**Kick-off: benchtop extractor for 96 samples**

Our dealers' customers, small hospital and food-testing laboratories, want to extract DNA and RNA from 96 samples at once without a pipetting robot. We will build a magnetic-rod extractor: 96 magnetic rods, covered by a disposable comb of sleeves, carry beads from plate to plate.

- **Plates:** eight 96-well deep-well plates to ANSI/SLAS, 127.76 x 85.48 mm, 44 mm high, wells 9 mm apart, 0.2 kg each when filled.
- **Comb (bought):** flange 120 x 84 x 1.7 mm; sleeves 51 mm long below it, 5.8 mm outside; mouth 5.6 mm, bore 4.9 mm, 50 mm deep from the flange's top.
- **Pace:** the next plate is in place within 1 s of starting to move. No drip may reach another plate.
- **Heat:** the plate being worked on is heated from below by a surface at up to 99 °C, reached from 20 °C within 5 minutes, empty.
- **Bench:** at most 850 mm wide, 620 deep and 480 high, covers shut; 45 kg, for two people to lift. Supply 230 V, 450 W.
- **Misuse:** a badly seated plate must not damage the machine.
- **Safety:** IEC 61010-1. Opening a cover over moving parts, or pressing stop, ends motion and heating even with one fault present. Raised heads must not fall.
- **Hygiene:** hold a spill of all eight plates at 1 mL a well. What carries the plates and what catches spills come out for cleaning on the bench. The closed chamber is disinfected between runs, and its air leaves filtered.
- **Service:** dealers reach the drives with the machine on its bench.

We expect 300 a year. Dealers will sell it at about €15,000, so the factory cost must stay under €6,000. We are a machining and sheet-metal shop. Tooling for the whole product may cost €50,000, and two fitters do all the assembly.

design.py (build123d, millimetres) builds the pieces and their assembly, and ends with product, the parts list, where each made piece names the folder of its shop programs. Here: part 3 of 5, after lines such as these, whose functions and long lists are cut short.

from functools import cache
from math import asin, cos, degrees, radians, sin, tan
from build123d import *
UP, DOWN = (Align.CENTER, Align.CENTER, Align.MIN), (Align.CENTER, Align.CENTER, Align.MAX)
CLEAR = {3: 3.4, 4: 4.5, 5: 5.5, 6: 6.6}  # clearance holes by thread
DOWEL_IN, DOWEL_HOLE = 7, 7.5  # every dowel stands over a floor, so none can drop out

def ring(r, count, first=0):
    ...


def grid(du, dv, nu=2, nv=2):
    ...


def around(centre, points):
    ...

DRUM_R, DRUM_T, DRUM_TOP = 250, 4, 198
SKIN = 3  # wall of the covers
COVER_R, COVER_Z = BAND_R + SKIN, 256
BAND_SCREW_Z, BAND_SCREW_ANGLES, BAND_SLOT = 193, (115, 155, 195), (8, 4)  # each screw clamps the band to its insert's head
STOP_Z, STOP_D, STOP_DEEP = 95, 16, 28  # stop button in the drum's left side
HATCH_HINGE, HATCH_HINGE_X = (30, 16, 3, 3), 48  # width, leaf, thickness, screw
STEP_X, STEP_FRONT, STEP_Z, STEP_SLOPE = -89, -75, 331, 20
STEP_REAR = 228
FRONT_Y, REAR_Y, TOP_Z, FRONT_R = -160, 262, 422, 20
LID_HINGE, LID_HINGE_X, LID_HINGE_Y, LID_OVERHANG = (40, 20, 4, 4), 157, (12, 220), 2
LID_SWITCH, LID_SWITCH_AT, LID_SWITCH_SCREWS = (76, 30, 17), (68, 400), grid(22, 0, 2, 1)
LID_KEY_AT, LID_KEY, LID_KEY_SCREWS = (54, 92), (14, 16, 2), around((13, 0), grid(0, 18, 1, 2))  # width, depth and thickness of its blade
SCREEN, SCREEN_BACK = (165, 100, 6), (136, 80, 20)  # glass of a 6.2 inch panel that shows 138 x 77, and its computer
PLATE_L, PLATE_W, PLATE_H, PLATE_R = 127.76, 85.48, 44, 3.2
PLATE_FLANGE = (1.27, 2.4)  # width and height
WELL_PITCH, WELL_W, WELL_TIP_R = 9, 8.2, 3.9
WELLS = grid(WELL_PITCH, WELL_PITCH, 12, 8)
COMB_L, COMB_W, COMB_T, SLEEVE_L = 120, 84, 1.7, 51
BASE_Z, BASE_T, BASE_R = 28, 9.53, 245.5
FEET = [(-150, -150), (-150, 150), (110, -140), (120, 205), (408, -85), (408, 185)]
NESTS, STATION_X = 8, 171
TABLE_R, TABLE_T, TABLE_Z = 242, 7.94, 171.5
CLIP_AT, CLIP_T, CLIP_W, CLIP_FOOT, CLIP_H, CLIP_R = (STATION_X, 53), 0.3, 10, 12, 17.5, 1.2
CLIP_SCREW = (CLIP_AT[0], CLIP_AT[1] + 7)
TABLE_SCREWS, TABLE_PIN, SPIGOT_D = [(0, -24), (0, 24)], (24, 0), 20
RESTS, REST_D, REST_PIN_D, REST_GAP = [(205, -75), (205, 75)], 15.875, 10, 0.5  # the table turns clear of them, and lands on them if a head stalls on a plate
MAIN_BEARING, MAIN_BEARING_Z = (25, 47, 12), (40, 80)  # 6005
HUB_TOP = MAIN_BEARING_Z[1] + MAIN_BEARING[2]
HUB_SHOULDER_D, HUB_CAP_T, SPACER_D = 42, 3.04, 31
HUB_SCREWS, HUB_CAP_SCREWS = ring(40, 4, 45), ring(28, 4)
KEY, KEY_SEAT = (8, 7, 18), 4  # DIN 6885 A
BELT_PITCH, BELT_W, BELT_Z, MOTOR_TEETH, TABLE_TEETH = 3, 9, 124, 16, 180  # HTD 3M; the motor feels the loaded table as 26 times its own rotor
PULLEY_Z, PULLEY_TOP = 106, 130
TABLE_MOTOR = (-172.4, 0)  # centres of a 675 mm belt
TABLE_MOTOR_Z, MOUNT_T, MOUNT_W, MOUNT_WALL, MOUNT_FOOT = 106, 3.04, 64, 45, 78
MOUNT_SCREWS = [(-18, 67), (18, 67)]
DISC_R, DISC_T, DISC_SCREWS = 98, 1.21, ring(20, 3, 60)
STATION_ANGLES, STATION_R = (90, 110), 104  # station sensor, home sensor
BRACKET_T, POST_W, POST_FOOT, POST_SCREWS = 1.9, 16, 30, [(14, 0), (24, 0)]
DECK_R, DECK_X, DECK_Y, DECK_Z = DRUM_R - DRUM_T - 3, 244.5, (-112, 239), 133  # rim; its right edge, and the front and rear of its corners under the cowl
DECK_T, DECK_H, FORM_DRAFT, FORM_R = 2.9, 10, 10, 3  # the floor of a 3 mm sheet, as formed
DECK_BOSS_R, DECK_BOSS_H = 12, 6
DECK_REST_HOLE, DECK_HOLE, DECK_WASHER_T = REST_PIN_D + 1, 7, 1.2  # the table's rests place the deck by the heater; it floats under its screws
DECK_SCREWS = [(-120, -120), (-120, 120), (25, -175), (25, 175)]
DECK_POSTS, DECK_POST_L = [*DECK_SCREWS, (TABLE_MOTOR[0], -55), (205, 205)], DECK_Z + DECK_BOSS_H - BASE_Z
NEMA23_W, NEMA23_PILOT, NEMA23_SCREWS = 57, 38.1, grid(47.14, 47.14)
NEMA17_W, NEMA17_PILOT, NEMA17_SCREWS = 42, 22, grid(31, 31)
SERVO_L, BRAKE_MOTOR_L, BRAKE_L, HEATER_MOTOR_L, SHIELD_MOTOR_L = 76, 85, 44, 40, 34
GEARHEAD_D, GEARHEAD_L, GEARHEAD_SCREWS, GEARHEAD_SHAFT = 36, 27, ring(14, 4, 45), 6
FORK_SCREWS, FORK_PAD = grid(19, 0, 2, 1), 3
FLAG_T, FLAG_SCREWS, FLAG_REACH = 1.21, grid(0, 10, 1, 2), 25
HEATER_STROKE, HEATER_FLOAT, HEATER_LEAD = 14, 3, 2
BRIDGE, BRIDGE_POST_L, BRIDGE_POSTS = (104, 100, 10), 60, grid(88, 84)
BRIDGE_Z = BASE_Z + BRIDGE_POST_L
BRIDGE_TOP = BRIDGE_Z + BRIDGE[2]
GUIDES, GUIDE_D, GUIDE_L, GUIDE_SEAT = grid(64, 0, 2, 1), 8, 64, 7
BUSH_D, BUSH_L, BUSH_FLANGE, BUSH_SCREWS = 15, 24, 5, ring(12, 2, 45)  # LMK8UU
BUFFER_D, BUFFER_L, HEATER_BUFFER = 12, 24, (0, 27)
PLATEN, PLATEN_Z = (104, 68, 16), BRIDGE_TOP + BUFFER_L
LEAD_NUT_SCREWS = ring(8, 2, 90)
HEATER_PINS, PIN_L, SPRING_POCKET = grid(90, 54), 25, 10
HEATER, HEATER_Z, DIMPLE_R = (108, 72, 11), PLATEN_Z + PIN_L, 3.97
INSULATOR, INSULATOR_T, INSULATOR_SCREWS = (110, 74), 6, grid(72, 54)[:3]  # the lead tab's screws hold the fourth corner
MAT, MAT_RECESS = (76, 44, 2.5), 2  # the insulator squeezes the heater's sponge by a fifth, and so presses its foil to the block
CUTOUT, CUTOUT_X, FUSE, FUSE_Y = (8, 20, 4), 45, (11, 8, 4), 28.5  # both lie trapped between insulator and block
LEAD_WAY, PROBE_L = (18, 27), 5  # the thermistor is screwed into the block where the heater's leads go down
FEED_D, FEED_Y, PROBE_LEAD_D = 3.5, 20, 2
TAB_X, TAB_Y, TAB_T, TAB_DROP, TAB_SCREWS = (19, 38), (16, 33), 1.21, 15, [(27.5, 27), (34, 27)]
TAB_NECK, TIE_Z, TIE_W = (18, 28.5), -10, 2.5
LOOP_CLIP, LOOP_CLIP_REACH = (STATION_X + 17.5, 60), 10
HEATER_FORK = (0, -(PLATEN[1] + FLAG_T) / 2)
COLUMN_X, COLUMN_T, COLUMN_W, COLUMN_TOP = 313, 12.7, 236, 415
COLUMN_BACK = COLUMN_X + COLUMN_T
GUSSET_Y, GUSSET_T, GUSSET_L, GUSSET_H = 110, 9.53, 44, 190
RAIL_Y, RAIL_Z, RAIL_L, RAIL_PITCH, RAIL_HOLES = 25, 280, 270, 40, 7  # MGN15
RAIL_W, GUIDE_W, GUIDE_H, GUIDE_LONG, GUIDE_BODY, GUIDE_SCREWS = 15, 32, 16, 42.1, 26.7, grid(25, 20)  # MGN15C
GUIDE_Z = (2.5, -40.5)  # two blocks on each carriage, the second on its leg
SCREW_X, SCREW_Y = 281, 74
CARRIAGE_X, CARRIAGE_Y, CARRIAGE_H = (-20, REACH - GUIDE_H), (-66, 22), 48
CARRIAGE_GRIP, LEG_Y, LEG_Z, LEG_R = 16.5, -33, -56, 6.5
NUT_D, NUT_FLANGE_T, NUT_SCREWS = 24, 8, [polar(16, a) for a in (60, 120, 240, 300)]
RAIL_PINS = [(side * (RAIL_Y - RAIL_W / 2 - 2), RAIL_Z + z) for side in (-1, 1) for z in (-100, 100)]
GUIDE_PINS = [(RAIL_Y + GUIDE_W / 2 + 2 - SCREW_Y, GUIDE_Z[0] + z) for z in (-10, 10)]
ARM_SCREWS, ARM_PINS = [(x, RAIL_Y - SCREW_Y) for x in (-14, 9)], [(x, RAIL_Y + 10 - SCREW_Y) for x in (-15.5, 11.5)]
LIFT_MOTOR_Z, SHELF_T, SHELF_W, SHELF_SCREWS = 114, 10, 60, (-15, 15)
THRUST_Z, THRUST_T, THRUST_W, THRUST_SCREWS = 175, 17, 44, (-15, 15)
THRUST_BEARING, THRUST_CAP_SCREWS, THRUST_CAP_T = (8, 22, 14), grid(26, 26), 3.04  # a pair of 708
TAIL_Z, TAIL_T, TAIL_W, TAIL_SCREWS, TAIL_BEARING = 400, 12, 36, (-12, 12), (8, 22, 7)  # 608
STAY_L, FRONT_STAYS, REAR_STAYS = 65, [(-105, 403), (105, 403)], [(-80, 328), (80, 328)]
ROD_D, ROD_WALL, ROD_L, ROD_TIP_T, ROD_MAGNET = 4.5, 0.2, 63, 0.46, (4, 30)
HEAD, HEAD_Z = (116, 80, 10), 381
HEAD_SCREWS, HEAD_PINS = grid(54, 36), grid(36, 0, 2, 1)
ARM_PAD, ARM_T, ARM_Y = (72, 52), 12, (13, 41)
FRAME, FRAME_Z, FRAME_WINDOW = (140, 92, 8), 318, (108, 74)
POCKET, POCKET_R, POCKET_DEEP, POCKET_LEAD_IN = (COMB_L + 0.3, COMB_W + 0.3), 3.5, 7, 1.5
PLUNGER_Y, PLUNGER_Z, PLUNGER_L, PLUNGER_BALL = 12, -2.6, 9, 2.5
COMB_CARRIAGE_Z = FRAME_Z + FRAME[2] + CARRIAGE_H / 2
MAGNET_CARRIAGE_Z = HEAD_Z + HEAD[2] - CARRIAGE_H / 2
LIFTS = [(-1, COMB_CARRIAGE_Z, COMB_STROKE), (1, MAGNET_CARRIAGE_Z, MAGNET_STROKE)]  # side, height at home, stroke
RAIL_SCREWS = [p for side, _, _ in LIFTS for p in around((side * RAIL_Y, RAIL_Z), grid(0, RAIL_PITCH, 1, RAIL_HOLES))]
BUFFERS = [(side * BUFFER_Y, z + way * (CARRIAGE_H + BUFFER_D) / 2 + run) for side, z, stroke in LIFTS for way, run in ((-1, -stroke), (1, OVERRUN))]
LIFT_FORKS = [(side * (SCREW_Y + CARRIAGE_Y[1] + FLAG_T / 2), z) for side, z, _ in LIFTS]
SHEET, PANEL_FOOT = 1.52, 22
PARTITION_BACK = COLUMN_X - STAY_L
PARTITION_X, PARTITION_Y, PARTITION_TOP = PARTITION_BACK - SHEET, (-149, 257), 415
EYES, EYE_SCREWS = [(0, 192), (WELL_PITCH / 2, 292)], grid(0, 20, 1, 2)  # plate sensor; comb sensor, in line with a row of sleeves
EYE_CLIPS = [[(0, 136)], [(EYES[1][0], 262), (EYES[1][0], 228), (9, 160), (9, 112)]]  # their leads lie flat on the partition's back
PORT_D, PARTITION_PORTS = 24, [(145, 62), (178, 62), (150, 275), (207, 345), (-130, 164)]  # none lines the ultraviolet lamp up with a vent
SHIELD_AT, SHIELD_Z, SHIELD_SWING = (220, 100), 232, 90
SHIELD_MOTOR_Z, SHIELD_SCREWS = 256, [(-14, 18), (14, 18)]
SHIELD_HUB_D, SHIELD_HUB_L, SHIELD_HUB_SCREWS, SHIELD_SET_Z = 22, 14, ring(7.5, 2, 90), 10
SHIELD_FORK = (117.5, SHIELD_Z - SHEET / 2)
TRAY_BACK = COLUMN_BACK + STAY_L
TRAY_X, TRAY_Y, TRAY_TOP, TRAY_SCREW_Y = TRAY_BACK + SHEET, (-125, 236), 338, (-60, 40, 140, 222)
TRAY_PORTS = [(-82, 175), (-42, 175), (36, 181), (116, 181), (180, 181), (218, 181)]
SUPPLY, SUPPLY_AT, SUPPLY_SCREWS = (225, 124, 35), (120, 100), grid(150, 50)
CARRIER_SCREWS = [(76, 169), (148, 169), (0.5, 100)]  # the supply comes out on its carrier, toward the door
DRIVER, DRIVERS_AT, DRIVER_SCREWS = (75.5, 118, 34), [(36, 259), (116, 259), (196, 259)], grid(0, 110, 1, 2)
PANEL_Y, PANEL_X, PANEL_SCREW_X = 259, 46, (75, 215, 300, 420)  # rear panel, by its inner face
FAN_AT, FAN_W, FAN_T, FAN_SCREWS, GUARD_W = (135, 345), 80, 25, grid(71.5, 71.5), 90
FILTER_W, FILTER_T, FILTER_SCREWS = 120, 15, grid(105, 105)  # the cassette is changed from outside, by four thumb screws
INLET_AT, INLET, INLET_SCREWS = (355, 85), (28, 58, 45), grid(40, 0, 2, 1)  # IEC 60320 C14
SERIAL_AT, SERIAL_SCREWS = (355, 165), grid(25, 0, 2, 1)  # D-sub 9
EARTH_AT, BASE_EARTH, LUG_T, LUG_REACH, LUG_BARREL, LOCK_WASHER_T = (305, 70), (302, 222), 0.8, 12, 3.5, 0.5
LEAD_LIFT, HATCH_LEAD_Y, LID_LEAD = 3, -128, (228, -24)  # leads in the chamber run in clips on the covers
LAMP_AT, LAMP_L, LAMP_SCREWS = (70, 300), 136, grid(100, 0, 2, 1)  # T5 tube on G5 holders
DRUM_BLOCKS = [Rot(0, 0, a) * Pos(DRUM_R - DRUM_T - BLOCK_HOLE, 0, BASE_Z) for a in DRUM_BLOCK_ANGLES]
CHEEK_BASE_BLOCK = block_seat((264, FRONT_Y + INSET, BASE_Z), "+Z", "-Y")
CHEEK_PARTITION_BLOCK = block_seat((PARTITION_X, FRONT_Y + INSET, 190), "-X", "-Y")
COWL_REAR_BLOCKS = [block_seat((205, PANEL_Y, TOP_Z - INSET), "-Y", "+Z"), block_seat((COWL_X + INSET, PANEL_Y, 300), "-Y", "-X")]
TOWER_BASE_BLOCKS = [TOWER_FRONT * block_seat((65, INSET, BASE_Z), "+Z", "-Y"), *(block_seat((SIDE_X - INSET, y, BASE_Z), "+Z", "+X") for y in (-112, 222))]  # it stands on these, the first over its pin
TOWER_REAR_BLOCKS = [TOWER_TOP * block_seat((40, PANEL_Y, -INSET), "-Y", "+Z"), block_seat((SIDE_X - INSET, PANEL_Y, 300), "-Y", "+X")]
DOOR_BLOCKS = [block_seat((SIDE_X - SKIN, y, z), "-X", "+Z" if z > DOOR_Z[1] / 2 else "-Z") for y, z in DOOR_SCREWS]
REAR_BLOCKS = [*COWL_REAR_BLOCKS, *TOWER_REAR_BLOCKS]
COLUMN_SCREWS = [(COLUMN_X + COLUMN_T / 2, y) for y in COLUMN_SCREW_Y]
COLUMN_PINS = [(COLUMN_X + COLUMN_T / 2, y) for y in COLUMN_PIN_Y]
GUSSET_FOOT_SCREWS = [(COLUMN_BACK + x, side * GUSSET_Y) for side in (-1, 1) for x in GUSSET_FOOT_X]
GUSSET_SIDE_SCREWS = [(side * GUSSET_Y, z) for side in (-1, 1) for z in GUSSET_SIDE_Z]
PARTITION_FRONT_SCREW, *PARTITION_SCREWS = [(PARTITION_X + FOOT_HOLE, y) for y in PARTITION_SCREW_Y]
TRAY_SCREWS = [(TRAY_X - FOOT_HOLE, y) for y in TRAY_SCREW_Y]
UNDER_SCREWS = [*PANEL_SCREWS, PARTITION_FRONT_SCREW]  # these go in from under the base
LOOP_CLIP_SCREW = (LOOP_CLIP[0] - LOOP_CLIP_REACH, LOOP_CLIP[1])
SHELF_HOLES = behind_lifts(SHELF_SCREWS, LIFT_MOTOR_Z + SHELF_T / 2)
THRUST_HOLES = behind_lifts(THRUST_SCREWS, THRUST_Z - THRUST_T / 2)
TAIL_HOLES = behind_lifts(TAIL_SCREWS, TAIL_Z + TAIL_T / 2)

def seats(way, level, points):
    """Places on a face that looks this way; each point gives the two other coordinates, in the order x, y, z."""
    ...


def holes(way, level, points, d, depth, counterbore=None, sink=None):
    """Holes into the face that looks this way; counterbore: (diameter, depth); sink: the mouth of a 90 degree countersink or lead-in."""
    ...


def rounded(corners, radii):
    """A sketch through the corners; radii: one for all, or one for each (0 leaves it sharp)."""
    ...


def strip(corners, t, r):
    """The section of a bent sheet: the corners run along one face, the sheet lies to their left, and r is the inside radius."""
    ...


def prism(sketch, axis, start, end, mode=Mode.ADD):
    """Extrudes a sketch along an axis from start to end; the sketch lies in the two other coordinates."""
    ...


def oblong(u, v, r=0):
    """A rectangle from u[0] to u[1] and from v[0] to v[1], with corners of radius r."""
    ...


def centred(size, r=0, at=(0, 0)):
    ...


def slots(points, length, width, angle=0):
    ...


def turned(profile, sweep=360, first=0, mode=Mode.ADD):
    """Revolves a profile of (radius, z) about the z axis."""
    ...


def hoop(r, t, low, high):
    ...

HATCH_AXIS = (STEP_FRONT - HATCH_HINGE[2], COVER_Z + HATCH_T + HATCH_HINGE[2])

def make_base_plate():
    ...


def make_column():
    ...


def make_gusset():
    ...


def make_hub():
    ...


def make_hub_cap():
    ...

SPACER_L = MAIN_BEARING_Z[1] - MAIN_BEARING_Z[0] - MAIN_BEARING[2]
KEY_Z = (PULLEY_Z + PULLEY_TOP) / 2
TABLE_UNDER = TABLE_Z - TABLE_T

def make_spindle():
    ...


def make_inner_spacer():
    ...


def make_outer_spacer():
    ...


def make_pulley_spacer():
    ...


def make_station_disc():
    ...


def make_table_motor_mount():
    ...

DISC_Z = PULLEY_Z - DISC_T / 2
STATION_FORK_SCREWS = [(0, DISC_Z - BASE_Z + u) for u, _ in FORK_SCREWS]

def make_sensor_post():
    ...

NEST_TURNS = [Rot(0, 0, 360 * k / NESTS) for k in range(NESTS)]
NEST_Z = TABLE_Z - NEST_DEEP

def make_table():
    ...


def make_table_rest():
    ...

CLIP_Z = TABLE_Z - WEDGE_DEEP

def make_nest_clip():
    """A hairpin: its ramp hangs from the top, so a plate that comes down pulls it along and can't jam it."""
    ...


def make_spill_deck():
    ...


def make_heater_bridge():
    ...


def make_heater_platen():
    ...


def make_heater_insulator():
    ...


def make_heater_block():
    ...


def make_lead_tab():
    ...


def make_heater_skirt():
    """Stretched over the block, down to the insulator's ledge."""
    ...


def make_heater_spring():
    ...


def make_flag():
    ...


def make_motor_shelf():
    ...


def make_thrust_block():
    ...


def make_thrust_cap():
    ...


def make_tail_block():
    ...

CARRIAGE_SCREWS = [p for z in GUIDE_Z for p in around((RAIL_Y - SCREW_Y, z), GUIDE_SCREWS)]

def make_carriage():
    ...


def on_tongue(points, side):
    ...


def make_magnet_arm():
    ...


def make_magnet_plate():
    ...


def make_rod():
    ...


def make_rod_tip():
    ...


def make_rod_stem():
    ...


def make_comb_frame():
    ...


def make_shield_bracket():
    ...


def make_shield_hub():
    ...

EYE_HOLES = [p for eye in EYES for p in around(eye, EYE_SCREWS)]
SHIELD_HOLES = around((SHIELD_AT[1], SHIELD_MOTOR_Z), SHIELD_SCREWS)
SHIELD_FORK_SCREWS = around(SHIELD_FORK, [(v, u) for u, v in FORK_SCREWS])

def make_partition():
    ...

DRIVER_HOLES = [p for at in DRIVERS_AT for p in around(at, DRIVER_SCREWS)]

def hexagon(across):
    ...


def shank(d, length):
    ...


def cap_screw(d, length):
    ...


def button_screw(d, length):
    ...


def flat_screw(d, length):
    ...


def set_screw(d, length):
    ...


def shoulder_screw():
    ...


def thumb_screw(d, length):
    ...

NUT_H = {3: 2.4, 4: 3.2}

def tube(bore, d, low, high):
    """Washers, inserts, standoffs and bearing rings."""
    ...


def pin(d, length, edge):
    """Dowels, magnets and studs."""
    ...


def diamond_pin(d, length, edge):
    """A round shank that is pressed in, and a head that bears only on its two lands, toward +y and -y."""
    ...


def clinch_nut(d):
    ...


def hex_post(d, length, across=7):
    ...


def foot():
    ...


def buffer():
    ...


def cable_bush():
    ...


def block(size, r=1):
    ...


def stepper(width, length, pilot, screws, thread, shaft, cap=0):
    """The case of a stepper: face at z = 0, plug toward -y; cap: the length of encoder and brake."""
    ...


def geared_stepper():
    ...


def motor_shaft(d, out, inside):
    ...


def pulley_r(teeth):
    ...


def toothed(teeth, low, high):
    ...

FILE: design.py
def table_pulley():
    top = PULLEY_TOP - PULLEY_Z
    with BuildPart() as pulley:
        Cylinder(25, top, align=UP)
        toothed(TABLE_TEETH, 2 * (BELT_Z - PULLEY_Z) - top, top)
        holes("+Z", top, [(0, 0)], MAIN_BEARING[0], top)
        prism(oblong((0, MAIN_BEARING[0] / 2 + 3.3), (-KEY[0] / 2, KEY[0] / 2)), "Z", 0, top, Mode.SUBTRACT)
        holes("-Z", 0, DISC_SCREWS, 3, 8)
    return pulley.part


PULLEY_HUB, PULLEY_SET_Z = 9, -11  # of the motor's pulley, from the belt's middle


def motor_pulley():
    flange = 10
    with BuildPart() as pulley:
        toothed(MOTOR_TEETH, -6, 6)
        turned([(0, -15), (PULLEY_HUB, -15), (PULLEY_HUB, -7), (flange, -7), (flange, -6), (0, -6)])
        turned(hoop(0, flange, 6, 7))
        holes("+Z", 7, [(0, 0)], 8, 22)
        holes("-X", -PULLEY_HUB, [(0, PULLEY_SET_Z)], 4, PULLEY_HUB)
    return pulley.part


def belt_loop(grow):
    small, large, span = pulley_r(MOTOR_TEETH) + grow, pulley_r(TABLE_TEETH) + grow, -TABLE_MOTOR[0]
    nx = (small - large) / span
    ny = (1 - nx**2) ** 0.5
    a, b = (large * nx, large * ny), (small * nx - span, small * ny)
    with BuildSketch() as loop:
        with BuildLine():
            Line(a, b)
            ThreePointArc(b, (-span - small, 0), (b[0], -b[1]))
            Line((b[0], -b[1]), (a[0], -a[1]))
            ThreePointArc((a[0], -a[1]), (large, 0), a)
        make_face()
    return loop.sketch


def belt():
    with BuildPart() as part:
        prism(belt_loop(1.2), "Z", -BELT_W / 2, BELT_W / 2)
        prism(belt_loop(0), "Z", -BELT_W / 2, BELT_W / 2, Mode.SUBTRACT)
    return part.part


def parallel_key():
    with BuildPart() as key:
        prism(slots([(0, 0)], KEY[2], KEY[0], 90), "X", 0, KEY[1])
    return key.part


def spindle_nut():
    with BuildPart() as part:  # KMK 5
        turned([(12.5, 0), (16, 0), (19, -2), (19, -9), (12.5, -9)])
        with PolarLocations(19, 4):
            Box(4, 5, 9, align=DOWN, mode=Mode.SUBTRACT)
    return part.part


def rail():
    with BuildPart() as part:
        prism(rounded([(0, -7.5), (0, 7.5), (-6, 7.5), (-7, 6.3), (-8, 7.5), (-10, 7.5), (-10, -7.5), (-8, -7.5), (-7, -6.3), (-6, -7.5)], 0), "Z", -RAIL_L / 2, RAIL_L / 2)
        holes("-X", -10, grid(0, RAIL_PITCH, 1, RAIL_HOLES), 3.5, 10, counterbore=(6, 4.5))
    return part.part


def rail_block():
    with BuildPart() as part:
        prism(oblong((-GUIDE_H, -4), (-GUIDE_W / 2, GUIDE_W / 2)), "Z", -GUIDE_BODY / 2, GUIDE_BODY / 2)
        prism(oblong((0.5 - GUIDE_H, -4), (-15.5, 15.5)), "Z", -GUIDE_LONG / 2, GUIDE_LONG / 2)  # end caps and wipers
        prism(rounded([(0, -7.52), (0, 7.52), (-6, 7.52), (-7, 6.32), (-8, 7.52), (-10.02, 7.52), (-10.02, -7.52), (-8, -7.52), (-7, -6.32), (-6, -7.52)], 0), "Z", -30, 30, Mode.SUBTRACT)
        holes("-X", -GUIDE_H, GUIDE_SCREWS, 3, 4)
    return part.part


SCREW_TOP, SCREW_END, LOCK_L, COUPLING_Z, COUPLING_L = TAIL_Z - THRUST_Z, -32, 8, 126.5, 25  # each shaft goes 8.5 into its hub of 9


def ball_screw():
    lock = -THRUST_BEARING[2] - LOCK_L - 1
    with BuildPart() as screw:
        turned([(0, SCREW_END), (2.5, SCREW_END), (3, SCREW_END + 0.5), (3, lock), (4, lock), (4, 0), (6, 0), (6, SCREW_TOP), (4, SCREW_TOP), (4, SCREW_TOP + 7.5), (3.5, SCREW_TOP + 8), (0, SCREW_TOP + 8)])
    return screw.part


def ball_nut():
    with BuildPart() as part:
        Cylinder(20, NUT_FLANGE_T, align=DOWN)
        Box(30, 40, NUT_FLANGE_T, align=DOWN, mode=Mode.INTERSECT)
        Cylinder(NUT_D / 2 - 0.02, 32, align=UP)
        holes("+Z", 32, [(0, 0)], 12.06, 40)
        holes("+Z", 0, NUT_SCREWS, CLEAR[4], NUT_FLANGE_T)
    return part.part


def bearing_nut():
    with BuildPart() as part:
        Cylinder(5.75, LOCK_L, align=DOWN)
        prism(hexagon(13), "Z", -LOCK_L, -3.5)
        holes("+Z", 0, [(0, 0)], 8, LOCK_L)
    return part.part


def coupling():
    with BuildPart() as part:
        turned([(4, 0), (10, 0), (10, 9), (9, 9), (9, 16), (10, 16), (10, COUPLING_L), (3, COUPLING_L), (3, 16), (0, 16), (0, 9), (4, 9)])
    return part.part


LEAD_SCREW_L = HEATER_Z - INSULATOR_T - HEATER_FLOAT - BRIDGE_Z


def lead_screw():
    with BuildPart() as screw:
        turned([(0, -30), (4, -30), (4, LEAD_SCREW_L - 0.5), (3.5, LEAD_SCREW_L), (0, LEAD_SCREW_L)])
    return screw.part


def lead_nut():
    with BuildPart() as part:
        turned([(4.03, 1.5), (5.1, 1.5), (5.1, 0), (11, 0), (11, -4), (5.1, -4), (5.1, -13.5), (4.03, -13.5)])
        holes("+Z", 0, LEAD_NUT_SCREWS, 3, 4)
    return part.part


def ball_bush():
    with BuildPart() as bush:
        prism(centred((25, 25), 4), "Z", 0, BUSH_FLANGE)
        Cylinder(BUSH_D / 2 - 0.01, BUSH_L - BUSH_FLANGE, align=DOWN)
        holes("+Z", BUSH_FLANGE, [(0, 0)], GUIDE_D + 0.03, BUSH_L)
        holes("+Z", BUSH_FLANGE, ring(12, 4, 45), CLEAR[3], BUSH_FLANGE)
    return bush.part


def guide_shaft():
    with BuildPart() as shaft:
        turned([(0, -GUIDE_L), (3.6, -GUIDE_L), (3.99, 0.4 - GUIDE_L), (3.99, -0.4), (3.6, 0), (0, 0)])
        holes("+Z", 0, [(0, 0)], 4, 10)
        holes("-Z", -GUIDE_L, [(0, 0)], 4, 10)
    return shaft.part


def plunger():
    with BuildPart() as part:
        Cylinder(2, PLUNGER_L, align=UP)
        with Locations((0, 0, ((PLUNGER_BALL / 2) ** 2 - (PLUNGER_Z + COMB_T) ** 2) ** 0.5 + (COMB_L - POCKET[0]) / 2)):
            Sphere(PLUNGER_BALL / 2)
        prism(hexagon(2), "Z", PLUNGER_L - 2, PLUNGER_L, Mode.SUBTRACT)
    return part.part


# Bought electrics


@cache
def fork_sensor():
    with BuildPart() as fork:
        prism(centred((26, 8), 3), "Z", 0, FORK_PAD)
        Box(13, 8, 14, align=UP)
        prism(centred((5, 8)), "Z", 5, 14, Mode.SUBTRACT)
        holes("+Z", FORK_PAD, FORK_SCREWS, 3.2, FORK_PAD)
    return fork.part


def eye_sensor():
    with BuildPart() as eye:
        prism(centred((12, 28), 2), "Z", 0, 10)
        Cylinder(3.5, 1, align=DOWN)
        holes("-Z", 0, EYE_SCREWS, 3, 7)
    return eye.part


def thermistor():
    with BuildPart() as probe:
        prism(hexagon(5.5), "Z", 0, PROBE_L)
        turned([*shank(3, 6), (1.5, 0), (0, 0)])
    return probe.part


def power_supply():
    length, width, high = SUPPLY
    with BuildPart() as supply:
        Box(length, width, high, align=UP)
        prism(oblong((-length / 2, 16 - length / 2), (-width / 2, width / 2)), "Z", 18, high, Mode.SUBTRACT)  # terminal strip
        holes("+Z", high, [(length / 4, 0)], 56, 2)
        holes("-Z", 0, SUPPLY_SCREWS, 4, 6)
    return supply.part


def motor_driver():
    width, length, high = DRIVER
    with BuildPart() as driver:
        Box(width, length, 3, align=UP)
        Box(width, length - 18, high - 10, align=UP)
        with Locations((0, 34, 0), (0, -34, 0)):
            Box(width - 14, 12, high, align=UP)  # plugs
        holes("+Z", 3, DRIVER_SCREWS, CLEAR[4], 3)
    return driver.part


def screen():
    with BuildPart() as part:
        Box(*SCREEN, align=DOWN)
        with Locations((0, 0, -SCREEN[2])):
            Box(*SCREEN_BACK, align=DOWN)
    return part.part


def fan():
    with BuildPart() as part:
        prism(centred((FAN_W, FAN_W), 4), "Z", 0, FAN_T)
        turned(hoop(16, 22, 0, FAN_T), mode=Mode.SUBTRACT)
        with PolarLocations(27, 4, 45):
            Box(24, 3, 3, align=UP)
        for k in range(7):
            with Locations(Rot(0, 0, 360 * k / 7) * Pos(25.5, 0, 14) * Rot(45, 0, 0)):
                Box(22, 18, 1)
        holes("+Z", FAN_T, FAN_SCREWS, CLEAR[4], FAN_T)
    return part.part


def air_filter():
    with BuildPart() as part:
        prism(centred((FILTER_W, FILTER_W), 4), "Z", 0, FILTER_T)
        for low, high in ((0, 3), (FILTER_T - 2, FILTER_T)):  # the pleats lie back from the frame, clear of the fan's screws
            prism(centred((96, 96), 4), "Z", low, high, Mode.SUBTRACT)
        holes("+Z", FILTER_T, FILTER_SCREWS, CLEAR[4], FILTER_T)
    return part.part


def lid_switch():
    length, width, high = LID_SWITCH
    with BuildPart() as switch:
        prism(centred((length, width), 2), "Z", 0, high)
        prism(centred((LID_KEY[0] + 3, LID_KEY[2] + 4), 0, (LID_KEY_AT[1] - LID_SWITCH_AT[0], high / 2)), "Y", 0, width / 2, Mode.SUBTRACT)  # the key's slot
        holes("-Z", 0, LID_SWITCH_SCREWS, 4, 10)
    return switch.part


def lid_key():
    width, deep, t = LID_KEY
    with BuildPart() as key:
        prism(strip([(8, 0), (-t / 2, 0), (-t / 2, -deep)], t, 1), "Y", -width / 2, width / 2)
        prism(oblong((7, 18), (-14, 14), 3), "Z", -t, 0)
        prism(centred((width - 6, 5), 1, (0, 5 - deep)), "X", -t, t, Mode.SUBTRACT)  # the switch's cam drops in here
        holes("+Z", 0, LID_KEY_SCREWS, CLEAR[3], t)
    return key.part


def stop_button():
    r = STOP_D / 2
    with BuildPart() as button:
        turned([(0, -STOP_DEEP), (r - 0.7, -STOP_DEEP), (r - 0.7, -12), (r, -12), (r, 0), (11, 0), (11, 6), (r, 7), (r, 12), (15, 12), (15, 18), (12, 21), (0, 22)])
    return button.part


def stop_button_nut():
    with BuildPart() as part:
        Cylinder(11, 5, align=DOWN)
        holes("+Z", 0, [(0, 0)], STOP_D, 5)
        with PolarLocations(11, 4, 45):
            Box(3, 3, 5, align=DOWN, mode=Mode.SUBTRACT)
    return part.part

def mains_inlet():
    with BuildPart() as inlet:
        prism(centred(INLET[:2], 1), "Z", -INLET[2], 0)
        prism(centred((50, INLET[1] + 6), 4), "Z", 0, 3)
        prism(rounded([(-12, -26), (12, -26), (12, -14), (7, -9), (-7, -9), (-12, -14)], 1), "Z", -14, 3, Mode.SUBTRACT)
        for x, y in ((-7, -20), (7, -20), (0, -16)):
            prism(centred((2, 4), 0, (x, y)), "Z", -14, -1)
        prism(centred((22, 8), 1, (0, -1)), "Z", 3, 4)  # fuse drawer
        prism(centred((20, 14), 1, (0, 17)), "Z", 3, 7)  # rocker
        holes("+Z", 3, INLET_SCREWS, CLEAR[3], 3)
    return inlet.part


def serial_socket():
    with BuildPart() as socket:
        prism(centred((31, 12.5), 2), "Z", -4, 0)
        prism(centred((19, 10), 2), "Z", -14, -4)
        prism(rounded([(-7.2, -4), (7.2, -4), (8.4, 4), (-8.4, 4)], 2), "Z", 0, 6)
        holes("+Z", 0, SERIAL_SCREWS, 3, 4)
    return socket.part


def earth_lug():
    with BuildPart() as lug:
        prism(slots([(0, -5)], 19, 9, 90), "Z", 0, LUG_T)
        prism(centred((9, 6), 1, (0, -LUG_REACH)), "Z", 0, LUG_BARREL)  # crimp barrel
        holes("+Z", LUG_T, [(0, 0)], 4.3, LUG_T)
    return lug.part


def cable_clip():
    with BuildPart() as clip:
        prism(centred((14, 14), 2), "Z", 0, 1)
        prism(oblong((-4, 4), (0, LEAD_LIFT + 3.2), 1), "X", -3, 3)
        holes("+X", 3, [(0, LEAD_LIFT)], 3.8, 6)
    return clip.part


def cable_tie():
    """Drawn tight round the tab's neck and both leads."""
    face = TAB_X[0]
    loop = lambda t: rounded([(face + TAB_T + t, TAB_NECK[0] - t), (face + TAB_T + t, TAB_NECK[1] + t), (face - PROBE_LEAD_D - t, TAB_NECK[1] + t), (face - FEED_D - t, FEED_Y + 2), (face - FEED_D - t, TAB_NECK[0] - t)], [t, t, t + 1, 0, t + 1.5])
    with BuildPart() as tie:
        prism(loop(1), "Z", -TIE_W / 2, TIE_W / 2)
        prism(centred((4.5, 4.5), 0.5, (face + TAB_T + 2.75, sum(TAB_NECK) / 2)), "Z", -2.2, 2.2)
        prism(loop(0), "Z", -TIE_W, TIE_W, Mode.SUBTRACT)
    return tie.part


LOOP_CLIP_EYE = (FEED_D + PROBE_LEAD_D) / 2


def loop_clip():
    with BuildPart() as clip:
        with Locations((0, 0, LOOP_CLIP_EYE + 1)):
            Cylinder(LOOP_CLIP_EYE + 1, 10, rotation=(90, 0, 0))
        prism(rounded([(-LOOP_CLIP_REACH - 5, -5), (0, -5), (0, 5), (-LOOP_CLIP_REACH - 5, 5)], [3, 0, 0, 3]), "Z", 0, 2)
        holes("+Y", 5, [(0, LOOP_CLIP_EYE + 1)], 2 * LOOP_CLIP_EYE, 10)
        holes("+Z", 2, [(-LOOP_CLIP_REACH, 0)], 4.3, 2)
    return clip.part


LAMP_AXIS = 34


def lamp_fitting():
    with BuildPart() as fitting:
        Box(LAMP_L + 24, 24, 20, align=UP)
        with GridLocations(LAMP_L + 11, 0, 2, 1):
            Box(10, 18, LAMP_AXIS + 8, align=UP)
        slot = [(1.25, -3.6), (1.25, 3.2), (0.85, 4), (1.8, 8)]
        prism(rounded(around((0, LAMP_AXIS), slot + [(-y, z) for y, z in slot[::-1]]), 0), "X", -LAMP_L / 2 - 8, LAMP_L / 2 + 8, Mode.SUBTRACT)
        holes("-Z", 0, LAMP_SCREWS, 4, 8)
    return fitting.part


def lamp_tube():
    with BuildPart() as lamp:
        Cylinder(8, LAMP_L, rotation=(0, 90, 0))
        with Locations((0, 0, -2.4), (0, 0, 2.4)):
            Cylinder(1.2, LAMP_L + 14, rotation=(0, 90, 0))
    return lamp.part


# Consumables


def deep_well_plate():
    floor = 1 + WELL_TIP_R
    with BuildPart() as plate:
        prism(centred((PLATE_L, PLATE_W), PLATE_R), "Z", 0, PLATE_FLANGE[1])
        prism(centred((PLATE_L - 2 * PLATE_FLANGE[0], PLATE_W - 2 * PLATE_FLANGE[0]), 2), "Z", 0, PLATE_H)
        prism(centred((PLATE_L - 8, PLATE_W - 5), 2), "Z", 0, floor, Mode.SUBTRACT)
        with Locations(*seats("+Z", floor, WELLS)):
            Cone(1, WELL_TIP_R - 0.4, WELL_TIP_R - 0.2, align=DOWN)
        with Locations(*seats("+Z", PLATE_H, WELLS)):
            Box(WELL_W, WELL_W, PLATE_H - floor - 1, align=DOWN, mode=Mode.SUBTRACT)
        with Locations(*seats("+Z", floor + 1, WELLS)):
            Cone(0.8, WELL_TIP_R - 0.4, 3.6, align=DOWN, mode=Mode.SUBTRACT)
    return plate.part


def tip_comb():
    with BuildPart() as comb:
        prism(centred((COMB_L, COMB_W), 4), "Z", 0, COMB_T)
        with Locations(*seats("+Z", 0, WELLS)):
            Cylinder(2.9, SLEEVE_L - 3, align=DOWN)
        with Locations(*seats("+Z", 3 - SLEEVE_L, WELLS)):
            Cone(0.8, 2.9, 3, align=DOWN)
        holes("+Z", COMB_T, WELLS, ROD_D + 0.4, COMB_T + SLEEVE_L - 2.6, sink=5.6)
    return comb.part


# Places

STATION = Pos(STATION_X, 0)
TABLE_DRIVE = Pos(*TABLE_MOTOR)
SHIELD = Pos(*SHIELD_AT)
LIFT_AXES = [Pos(SCREW_X, side * SCREW_Y) for side, _, _ in LIFTS]
CARRIAGES = [LIFT_AXES[0] * Pos(0, 0, COMB_CARRIAGE_Z) * Rot(180, 0, 0), LIFT_AXES[1] * Pos(0, 0, MAGNET_CARRIAGE_Z)]
LIFT_MOTORS = [LIFT_AXES[0] * Pos(0, 0, LIFT_MOTOR_Z) * Rot(0, 0, 180), LIFT_AXES[1] * Pos(0, 0, LIFT_MOTOR_Z)]
SHIELD_MOTOR = SHIELD * Pos(0, 0, SHIELD_MOTOR_Z) * Rot(180, 0, 0)
SENSOR_POSTS = [Rot(0, 0, a) * Pos(STATION_R, 0, BASE_Z) for a in STATION_ANGLES]
STATION_FORKS = [post * Plane((0, 0, DISC_Z - BASE_Z), x_dir=(0, 0, 1), z_dir=(-1, 0, 0)).location for post in SENSOR_POSTS]
FORKS = [*STATION_FORKS, STATION * Pos(*HEATER_FORK, BRIDGE_TOP) * Rot(0, 0, 90), *seats("-X", COLUMN_X, LIFT_FORKS), seats("-X", PARTITION_X, [SHIELD_FORK])[0] * Rot(0, 0, 90)]
FLAGS = [*(c * Plane((0, CARRIAGE_Y[1], 0), x_dir=(1, 0, 0), z_dir=(0, 1, 0)).location for c in CARRIAGES),
         STATION * Plane((0, -PLATEN[1] / 2, PLATEN_Z + PLATEN[2] / 2), x_dir=(0, 0, -1), z_dir=(0, -1, 0)).location]
HATCH_PINS = [Pos(side * HATCH_HINGE_X, *HATCH_AXIS) for side in (-1, 1)]
LID_PINS = [Pos(LID_HINGE_X, y, TOP_Z + LID_HINGE[2]) for y in LID_HINGE_Y]
COVER_BLOCKS = [CHEEK_BASE_BLOCK, CHEEK_PARTITION_BLOCK, *COWL_REAR_BLOCKS, *TOWER_BASE_BLOCKS, *TOWER_REAR_BLOCKS, *DOOR_BLOCKS]
INSERT_BLOCKS = [*DRUM_BLOCKS, CHEEK_PARTITION_BLOCK, *REAR_BLOCKS, *DOOR_BLOCKS]
STOP = seats("-X", -DRUM_R, [(0, STOP_Z)])[0]
BAND_SEATS = [Rot(0, 0, a) * seats("+X", DRUM_R, [(0, BAND_SCREW_Z)])[0] for a in BAND_SCREW_ANGLES]
LAMP = seats("+X", STEP_X + SKIN, [LAMP_AT])[0]
INLET_SEAT = Plane((INLET_AT[0], PANEL_Y + SHEET, INLET_AT[1]), x_dir=(-1, 0, 0), z_dir=(0, 1, 0)).location
BASE_UNDER, OUTSIDE = BASE_Z - BASE_T, PANEL_Y + SHEET
PLATEN_TOP, HEAD_TOP = PLATEN_Z + PLATEN[2], HEAD_Z + HEAD[2]
PLUNGERS = [Rot(0, 0, turn) * seats("+X", POCKET[0] / 2, [(PLUNGER_Y, FRAME_Z + PLUNGER_Z)])[0] for turn in (0, 180)]
M3_NUTS = [*seats("+X", PARTITION_BACK, SHIELD_FORK_SCREWS), *seats("-Y", PANEL_Y, around(INLET_AT, INLET_SCREWS)),
           *(post * seat for post in SENSOR_POSTS for seat in seats("+X", BRACKET_T, STATION_FORK_SCREWS)), *seats("-X", PARTITION_X - BRACKET_T, SHIELD_HOLES)]
GUARD_Y, SUPPLY_X = PANEL_Y - FAN_T - SHEET, TRAY_X + SHEET
M4_NUTS = [*seats("-X", TRAY_BACK, DRIVER_HOLES), *seats("+Z", BASE_Z + SHEET, UNDER_SCREWS), *seats("-X", TRAY_BACK, CARRIER_SCREWS),
           *seats("-Y", PANEL_Y, around(FAN_AT, FILTER_SCREWS)), *seats("-Y", GUARD_Y, around(FAN_AT, FAN_SCREWS))]
LUG_STACK = LUG_T + LOCK_WASHER_T + NUT_H[4]  # the mains earth has the first nut to itself
LUGS = [*seats("-Y", PANEL_Y, [EARTH_AT]), seats("-Y", PANEL_Y - LUG_STACK, [EARTH_AT])[0] * Rot(0, 0, 180), Pos(*BASE_EARTH, BASE_Z)]
CABLE_CLIPS = [*seats("-Z", COVER_Z - SKIN, [(100, HATCH_LEAD_Y), (160, HATCH_LEAD_Y)]), *seats("-Y", STEP_REAR - SKIN, [(-55, LAMP_AT[1]), (-15, LAMP_AT[1])]),
               *seats("-Z", TOP_Z - SKIN, [(195, LID_LEAD[1])]), seats("-Z", TOP_Z - SKIN, [(LID_LEAD[0], -100)])[0] * Rot(0, 0, 90), *seats("-Z", TOP_Z - SKIN, [(110, LID_LEAD[1])]),
               *(seat * Rot(0, 0, 90) for clips in EYE_CLIPS for seat in seats("+X", PARTITION_BACK, clips))]
TAB_Z = HEATER_Z - INSULATOR_T
LOADED_NESTS = (0, 1, 2, 5, 6, 7)


def at(part, *nested):
    """Copies of a part, at every combination of the nested places."""
    places = [Location()]
    for level in nested:
        places = [a * b for a in places for b in (level if isinstance(level, list) else [level])]
    return [place * part for place in places]


def under(thickness):
    """The seat of a screw that enters a fixing block through a wall of this thickness."""
    return Rot(180, 0, 0) * Pos(0, 0, thickness)


if __name__ == "__main__":
    assembly = Compound(children=[
        Pos(0, 0, BASE_Z) * make_base_plate(),  # Base plate-1
        *at(foot(), seats("+Z", BASE_UNDER, FEET)),  # Foot
        Pos(COLUMN_X, 0, BASE_Z) * make_column(),  # Column-1
        *at(pin(6, 16, 0.6), seats("+Z", BASE_Z - DOWEL_IN, COLUMN_PINS[:1])),  # Column dowel
        *at(diamond_pin(6, 16, 0.6), seats("+Z", BASE_Z - DOWEL_IN, COLUMN_PINS[1:]), Rot(0, 0, 90)),  # Column diamond pin
        *at(cap_screw(6, 22), seats("-Z", BASE_UNDER, COLUMN_SCREWS)),  # Column screw
        *at(make_gusset(), seats("+Z", BASE_Z, [(COLUMN_BACK, side * GUSSET_Y) for side in (-1, 1)])),  # Gusset
        *at(cap_screw(5, 22), seats("-X", COLUMN_X, GUSSET_SIDE_SCREWS)),  # Gusset side screw
        *at(cap_screw(5, 20), seats("-Z", BASE_UNDER, GUSSET_FOOT_SCREWS)),  # Gusset foot screw

        Pos(0, 0, BASE_Z) * make_hub(),  # Hub-1
        *at(cap_screw(5, 16), seats("-Z", BASE_UNDER, HUB_SCREWS)),  # Hub screw
        *at(tube(33, MAIN_BEARING[1], 0, MAIN_BEARING[2]), [Pos(0, 0, z) for z in MAIN_BEARING_Z]),  # Table bearing outer
        *at(tube(MAIN_BEARING[0], 32, 0, MAIN_BEARING[2]), [Pos(0, 0, z) for z in MAIN_BEARING_Z]),  # Table bearing inner
        Pos(0, 0, MAIN_BEARING_Z[1] - SPACER_L) * make_outer_spacer(),  # Outer spacer-1
        Pos(0, 0, MAIN_BEARING_Z[1] - SPACER_L) * make_inner_spacer(),  # Inner spacer-1
        Pos(0, 0, HUB_TOP) * make_hub_cap(),  # Hub cap-1
        *at(cap_screw(3, 10), seats("+Z", HUB_TOP + HUB_CAP_T, HUB_CAP_SCREWS)),  # Hub cap screw
        Pos(0, 0, TABLE_UNDER) * make_spindle(),  # Spindle-1
        Pos(0, 0, MAIN_BEARING_Z[0]) * spindle_nut(),  # Spindle nut-1
        Pos(0, 0, HUB_TOP) * make_pulley_spacer(),  # Pulley spacer-1
        Pos(MAIN_BEARING[0] / 2 - KEY_SEAT, 0, KEY_Z) * parallel_key(),  # Key-1
        Pos(0, 0, PULLEY_Z) * table_pulley(),  # Table pulley-1
        Pos(0, 0, PULLEY_Z) * make_station_disc(),  # Station disc-1
        *at(button_screw(3, 6), seats("-Z", PULLEY_Z - DISC_T, DISC_SCREWS)),  # Disc screw
        TABLE_DRIVE * Pos(0, 0, BASE_Z) * make_table_motor_mount(),  # Table motor mount-1
        *at(cap_screw(5, 12), TABLE_DRIVE, seats("+Z", BASE_Z + MOUNT_T, MOUNT_SCREWS)),  # Mount screw
        TABLE_DRIVE * Pos(0, 0, TABLE_MOTOR_Z) * Rot(0, 0, 90) * stepper(NEMA23_W, SERVO_L, NEMA23_PILOT, NEMA23_SCREWS, 4, 8, 20),  # Table motor-1
        TABLE_DRIVE * Pos(0, 0, TABLE_MOTOR_Z) * motor_shaft(8, 21, 30),  # Table motor shaft-1
        *at(cap_screw(4, 10), TABLE_DRIVE, seats("+Z", TABLE_MOTOR_Z + MOUNT_T, NEMA23_SCREWS)),  # Table motor screw
        TABLE_DRIVE * Pos(0, 0, BELT_Z) * motor_pulley(),  # Motor pulley-1
        *at(set_screw(4, 5), TABLE_DRIVE, seats("-X", -8.5, [(0, BELT_Z + PULLEY_SET_Z)])),  # Pulley set screw
        Pos(0, 0, BELT_Z) * belt(),  # Belt-1
        *at(make_sensor_post(), SENSOR_POSTS),  # Sensor post
        *at(cap_screw(4, 10), SENSOR_POSTS, seats("+Z", BRACKET_T, POST_SCREWS)),  # Sensor post screw
        *at(fork_sensor(), FORKS),  # Fork sensor
        *at(cap_screw(3, 8), FORKS, seats("+Z", FORK_PAD, FORK_SCREWS)),  # Fork screw
        *at(hex_post(5, DECK_POST_L, 12), seats("+Z", BASE_Z, DECK_POSTS)),  # Deck post
        *at(make_table_rest(), seats("+Z", BASE_Z, RESTS)),  # Table rest
        *at(cap_screw(5, 20), seats("-Z", BASE_UNDER, RESTS)),  # Rest screw
        Pos(0, 0, DECK_Z) * make_spill_deck(),  # Spill deck-1
        *at(tube(5.3, 15, 0, DECK_WASHER_T), seats("+Z", DECK_Z + DECK_BOSS_H + DECK_T, DECK_SCREWS)),  # Deck washer
        *at(button_screw(5, 12), seats("+Z", DECK_Z + DECK_BOSS_H + DECK_T + DECK_WASHER_T, DECK_SCREWS)),  # Deck screw
        Pos(0, 0, TABLE_Z) * make_table(),  # Table-1
        Pos(*TABLE_PIN, TABLE_UNDER - DOWEL_IN) * pin(4, 12, 0.4),  # Table dowel-1
        *at(thumb_screw(5, 16), seats("+Z", TABLE_Z, TABLE_SCREWS)),  # Table screw
        *at(make_nest_clip(), NEST_TURNS, Pos(*CLIP_AT, CLIP_Z)),  # Nest clip
        *at(button_screw(3, 4), NEST_TURNS, Pos(*CLIP_SCREW, CLIP_Z + CLIP_T)),  # Clip screw
        *at(deep_well_plate(), [NEST_TURNS[k] for k in LOADED_NESTS], Pos(STATION_X, 0, NEST_Z)),  # Deep-well plate

        *at(hex_post(4, BRIDGE_POST_L), STATION, seats("+Z", BASE_Z, BRIDGE_POSTS)),  # Bridge post
        STATION * Pos(0, 0, BRIDGE_Z) * make_heater_bridge(),  # Heater bridge-1
        *at(cap_screw(4, 16), STATION, seats("+Z", BRIDGE_TOP, BRIDGE_POSTS)),  # Bridge screw
        STATION * Pos(0, 0, BRIDGE_Z) * Rot(0, 0, 180) * stepper(NEMA17_W, HEATER_MOTOR_L, NEMA17_PILOT, NEMA17_SCREWS, 3, 8),  # Heater motor-1
        STATION * Pos(0, 0, BRIDGE_Z) * lead_screw(),  # Heater lead screw-1
        STATION * Pos(0, 0, PLATEN_Z) * lead_nut(),  # Heater nut-1
        *at(cap_screw(3, 14), STATION, seats("+Z", BRIDGE_TOP, NEMA17_SCREWS)),  # Heater motor screw
        *at(button_screw(3, 20), STATION, seats("+Z", PLATEN_TOP, LEAD_NUT_SCREWS)),  # Heater nut screw
        *at(ball_bush(), STATION, seats("+Z", BRIDGE_TOP, GUIDES)),  # Ball bush
        *at(cap_screw(3, 12), STATION, seats("+Z", BRIDGE_TOP, GUIDES), seats("+Z", BUSH_FLANGE, BUSH_SCREWS)),  # Bush screw
        *at(guide_shaft(), STATION, seats("+Z", PLATEN_Z + GUIDE_SEAT, GUIDES)),  # Guide shaft
        *at(cap_screw(4, 12), STATION, seats("+Z", PLATEN_TOP - 4.5, GUIDES)),  # Guide top screw
        *at(tube(4.3, 12, 0, 1), STATION, seats("-Z", PLATEN_Z + GUIDE_SEAT - GUIDE_L, GUIDES)),  # Stop washer
        *at(cap_screw(4, 8), STATION, seats("-Z", PLATEN_Z + GUIDE_SEAT - GUIDE_L - 1, GUIDES)),  # Stop washer screw
        STATION * Pos(0, 0, PLATEN_Z) * make_heater_platen(),  # Heater platen-1
        *at(make_heater_spring(), STATION, seats("+Z", PLATEN_TOP - SPRING_POCKET, HEATER_PINS)),  # Heater spring
        *at(shoulder_screw(), STATION, seats("-Z", PLATEN_Z, HEATER_PINS)),  # Heater pin
        STATION * Pos(0, 0, HEATER_Z) * make_heater_insulator(),  # Heater insulator-1
        *at(flat_screw(3, 12), STATION, seats("-Z", HEATER_Z - INSULATOR_T, INSULATOR_SCREWS)),  # Insulator screw
        STATION * Pos(0, 0, TAB_Z) * make_lead_tab(),  # Lead tab-1
        *at(button_screw(3, 12), STATION, seats("-Z", TAB_Z - TAB_T, TAB_SCREWS)),  # Lead tab screw
        STATION * Pos(0, 0, TAB_Z + TIE_Z) * cable_tie(),  # Cable tie-1
        Pos(*LOOP_CLIP, BASE_Z) * loop_clip(),  # Loop clip-1
        Pos(*LOOP_CLIP_SCREW, BASE_Z + 2) * cap_screw(4, 10),  # Loop clip screw-1
        STATION * Pos(0, 0, HEATER_Z) * make_heater_block(),  # Heater block-1
        STATION * Pos(0, 0, HEATER_Z - MAT[2]) * block(MAT, 3),  # Heater mat-1
        STATION * Pos(CUTOUT_X, 0, HEATER_Z - CUTOUT[2]) * block(CUTOUT),  # Thermal cut-out-1
        STATION * Pos(0, FUSE_Y, HEATER_Z - FUSE[2]) * block(FUSE),  # Thermal fuse-1
        *at(thermistor(), STATION, seats("-Z", HEATER_Z, [LEAD_WAY])),  # Block thermistor
        STATION * Pos(0, 0, HEATER_Z) * make_heater_skirt(),  # Heater skirt-1
        *at(make_flag(), FLAGS),  # Flag
        *at(button_screw(3, 6), FLAGS, seats("+Z", FLAG_T, FLAG_SCREWS)),  # Flag screw
        *at(buffer(), [*seats("-X", COLUMN_X, BUFFERS), STATION * Pos(*HEATER_BUFFER, BRIDGE_TOP)]),  # Buffer

        *at(pin(4, 10, 0.4), seats("-X", COLUMN_X + DOWEL_IN, RAIL_PINS)),  # Rail dowel
        *at(rail(), [Pos(COLUMN_X, side * RAIL_Y, RAIL_Z) for side, _, _ in LIFTS]),  # Rail
        *at(rail_block(), [Pos(COLUMN_X, side * RAIL_Y, z + side * shift) for side, z, _ in LIFTS for shift in GUIDE_Z]),  # Rail block
        *at(cap_screw(3, 12), seats("-X", COLUMN_X - 5.5, RAIL_SCREWS)),  # Rail screw
        *at(make_carriage(), CARRIAGES),  # Carriage
        *at(pin(4, 10, 0.4), CARRIAGES, seats("+X", CARRIAGE_X[1] - DOWEL_IN, GUIDE_PINS)),  # Carriage dowel
        *at(cap_screw(3, 20), CARRIAGES, seats("-X", CARRIAGE_X[1] - CARRIAGE_GRIP, CARRIAGE_SCREWS)),  # Carriage screw
        LIFT_AXES[0] * Pos(0, 0, THRUST_Z) * ball_screw(),  # Comb ball screw-1
        LIFT_AXES[1] * Pos(0, 0, THRUST_Z) * ball_screw(),  # Magnet ball screw-1
        CARRIAGES[0] * Pos(0, 0, -CARRIAGE_H / 2) * ball_nut(),  # Comb ball nut-1
        CARRIAGES[1] * Pos(0, 0, -CARRIAGE_H / 2) * ball_nut(),  # Magnet ball nut-1
        *at(button_screw(4, 16), CARRIAGES, seats("-Z", -CARRIAGE_H / 2 - NUT_FLANGE_T, NUT_SCREWS)),  # Ball nut screw
        *at(make_thrust_block(), LIFT_AXES, Pos(0, 0, THRUST_Z)),  # Thrust block
        *at(tube(13, THRUST_BEARING[1], -THRUST_BEARING[2], 0), LIFT_AXES, Pos(0, 0, THRUST_Z)),  # Thrust bearing outer
        *at(tube(THRUST_BEARING[0], 12.5, -THRUST_BEARING[2], 0), LIFT_AXES, Pos(0, 0, THRUST_Z)),  # Thrust bearing inner
        *at(make_thrust_cap(), LIFT_AXES, Pos(0, 0, THRUST_Z)),  # Thrust cap
        *at(button_screw(3, 10), LIFT_AXES, seats("+Z", THRUST_Z + THRUST_CAP_T, THRUST_CAP_SCREWS)),  # Thrust cap screw
        *at(bearing_nut(), LIFT_AXES, Pos(0, 0, THRUST_Z - THRUST_BEARING[2])),  # Bearing nut
        *at(cap_screw(5, 22), seats("+X", COLUMN_BACK, THRUST_HOLES)),  # Thrust block screw
        *at(make_tail_block(), LIFT_AXES, Pos(0, 0, TAIL_Z)),  # Tail block
        *at(tube(13, TAIL_BEARING[1], 0, TAIL_BEARING[2]), LIFT_AXES, Pos(0, 0, TAIL_Z)),  # Tail bearing outer
        *at(tube(TAIL_BEARING[0], 12.5, 0, TAIL_BEARING[2]), LIFT_AXES, Pos(0, 0, TAIL_Z)),  # Tail bearing inner
        *at(cap_screw(4, 20), seats("+X", COLUMN_BACK, TAIL_HOLES)),  # Tail block screw
        *at(coupling(), LIFT_AXES, Pos(0, 0, COUPLING_Z)),  # Coupling
        *at(make_motor_shelf(), LIFT_AXES, Pos(0, 0, LIFT_MOTOR_Z)),  # Motor shelf
        *at(cap_screw(5, 22), seats("+X", COLUMN_BACK, SHELF_HOLES)),  # Shelf screw
        LIFT_MOTORS[0] * stepper(NEMA23_W, BRAKE_MOTOR_L, NEMA23_PILOT, NEMA23_SCREWS, 4, 8, BRAKE_L),  # Comb motor-1
        LIFT_MOTORS[0] * motor_shaft(8, 21, 30),  # Comb motor shaft-1
        LIFT_MOTORS[1] * stepper(NEMA23_W, BRAKE_MOTOR_L, NEMA23_PILOT, NEMA23_SCREWS, 4, 8, BRAKE_L),  # Magnet motor-1
        LIFT_MOTORS[1] * motor_shaft(8, 21, 30),  # Magnet motor shaft-1
        *at(cap_screw(4, 16), LIFT_AXES, seats("+Z", LIFT_MOTOR_Z + SHELF_T, NEMA23_SCREWS)),  # Lift motor screw

        STATION * Pos(0, 0, FRAME_Z) * make_comb_frame(),  # Comb frame-1
        *at(plunger(), STATION, PLUNGERS),  # Comb plunger
        *at(cap_screw(5, 25), STATION, seats("-Z", FRAME_Z - POCKET_DEEP, on_tongue(ARM_SCREWS, -1))),  # Comb frame screw
        STATION * Pos(0, 0, FRAME_Z - COMB_T) * tip_comb(),  # Tip comb-1
        *at(pin(4, 12, 0.4), CARRIAGES, seats("+Z", CARRIAGE_H / 2 - DOWEL_IN, ARM_PINS[:1])),  # Arm dowel
        *at(diamond_pin(4, 12, 0.4), CARRIAGES, seats("+Z", CARRIAGE_H / 2 - DOWEL_IN, ARM_PINS[1:])),  # Arm diamond pin
        STATION * Pos(0, 0, HEAD_TOP) * make_magnet_arm(),  # Magnet arm-1
        *at(cap_screw(5, 22), STATION, seats("+Z", HEAD_TOP + ARM_T, on_tongue(ARM_SCREWS, 1))),  # Magnet arm screw
        STATION * Pos(0, 0, HEAD_Z) * make_magnet_plate(),  # Magnet plate-1
        *at(pin(4, 12, 0.4), STATION, seats("+Z", HEAD_TOP - DOWEL_IN, HEAD_PINS[:1])),  # Head dowel
        *at(diamond_pin(4, 12, 0.4), STATION, seats("+Z", HEAD_TOP - DOWEL_IN, HEAD_PINS[1:])),  # Head diamond pin
        *at(cap_screw(4, 16), STATION, seats("+Z", HEAD_TOP + ARM_T - 4.5, HEAD_SCREWS)),  # Head screw
        *at(make_rod(), STATION, seats("+Z", HEAD_Z, WELLS)),  # Rod
        *at(make_rod_tip(), STATION, seats("+Z", HEAD_Z - ROD_L, WELLS)),  # Rod tip
        *at(pin(*ROD_MAGNET, 0.2), STATION, seats("+Z", HEAD_Z - ROD_L + ROD_TIP_T, WELLS)),  # Rod magnet
        *at(make_rod_stem(), STATION, seats("+Z", HEAD_Z, WELLS)),  # Rod stem

        Pos(PARTITION_X, 0, BASE_Z) * make_partition(),  # Partition-1
        *at(hex_post(4, STAY_L), seats("-X", COLUMN_X, FRONT_STAYS) + seats("+X", COLUMN_BACK, REAR_STAYS)),  # Stay
        *at(button_screw(4, 8), seats("-X", PARTITION_X, FRONT_STAYS) + seats("+X", TRAY_X, REAR_STAYS)),  # Stay screw
        *at(cap_screw(4, 10), seats("+Z", BASE_Z + SHEET, PARTITION_SCREWS + TRAY_SCREWS)),  # Panel foot screw
        *at(eye_sensor(), seats("+X", PARTITION_BACK, EYES)),  # Presence sensor
        *at(button_screw(3, 6), seats("-X", PARTITION_X, EYE_HOLES)),  # Presence sensor screw
        *at(clinch_nut(3), M3_NUTS),  # Clinch nut M3
        *at(cable_bush(), seats("-X", PARTITION_X, PARTITION_PORTS) + seats("-X", TRAY_BACK, TRAY_PORTS)),  # Cable bush
        SHIELD * Pos(0, 0, SHIELD_MOTOR_Z) * make_shield_bracket(),  # Shield bracket-1
        *at(button_screw(3, 6), seats("+X", PARTITION_BACK, SHIELD_HOLES)),  # Shield bracket screw
        SHIELD_MOTOR * geared_stepper(),  # Shield motor-1
        SHIELD_MOTOR * motor_shaft(GEARHEAD_SHAFT, 22, 20),  # Shield motor shaft-1
        *at(button_screw(3, 6), SHIELD, seats("-Z", SHIELD_MOTOR_Z - BRACKET_T, GEARHEAD_SCREWS)),  # Shield motor screw
        SHIELD * Pos(0, 0, SHIELD_Z) * make_shield_hub(),  # Shield hub-1
        *at(set_screw(3, 8), SHIELD, seats("-X", -10.5, [(0, SHIELD_Z + SHIELD_SET_Z)])),  # Shield set screw
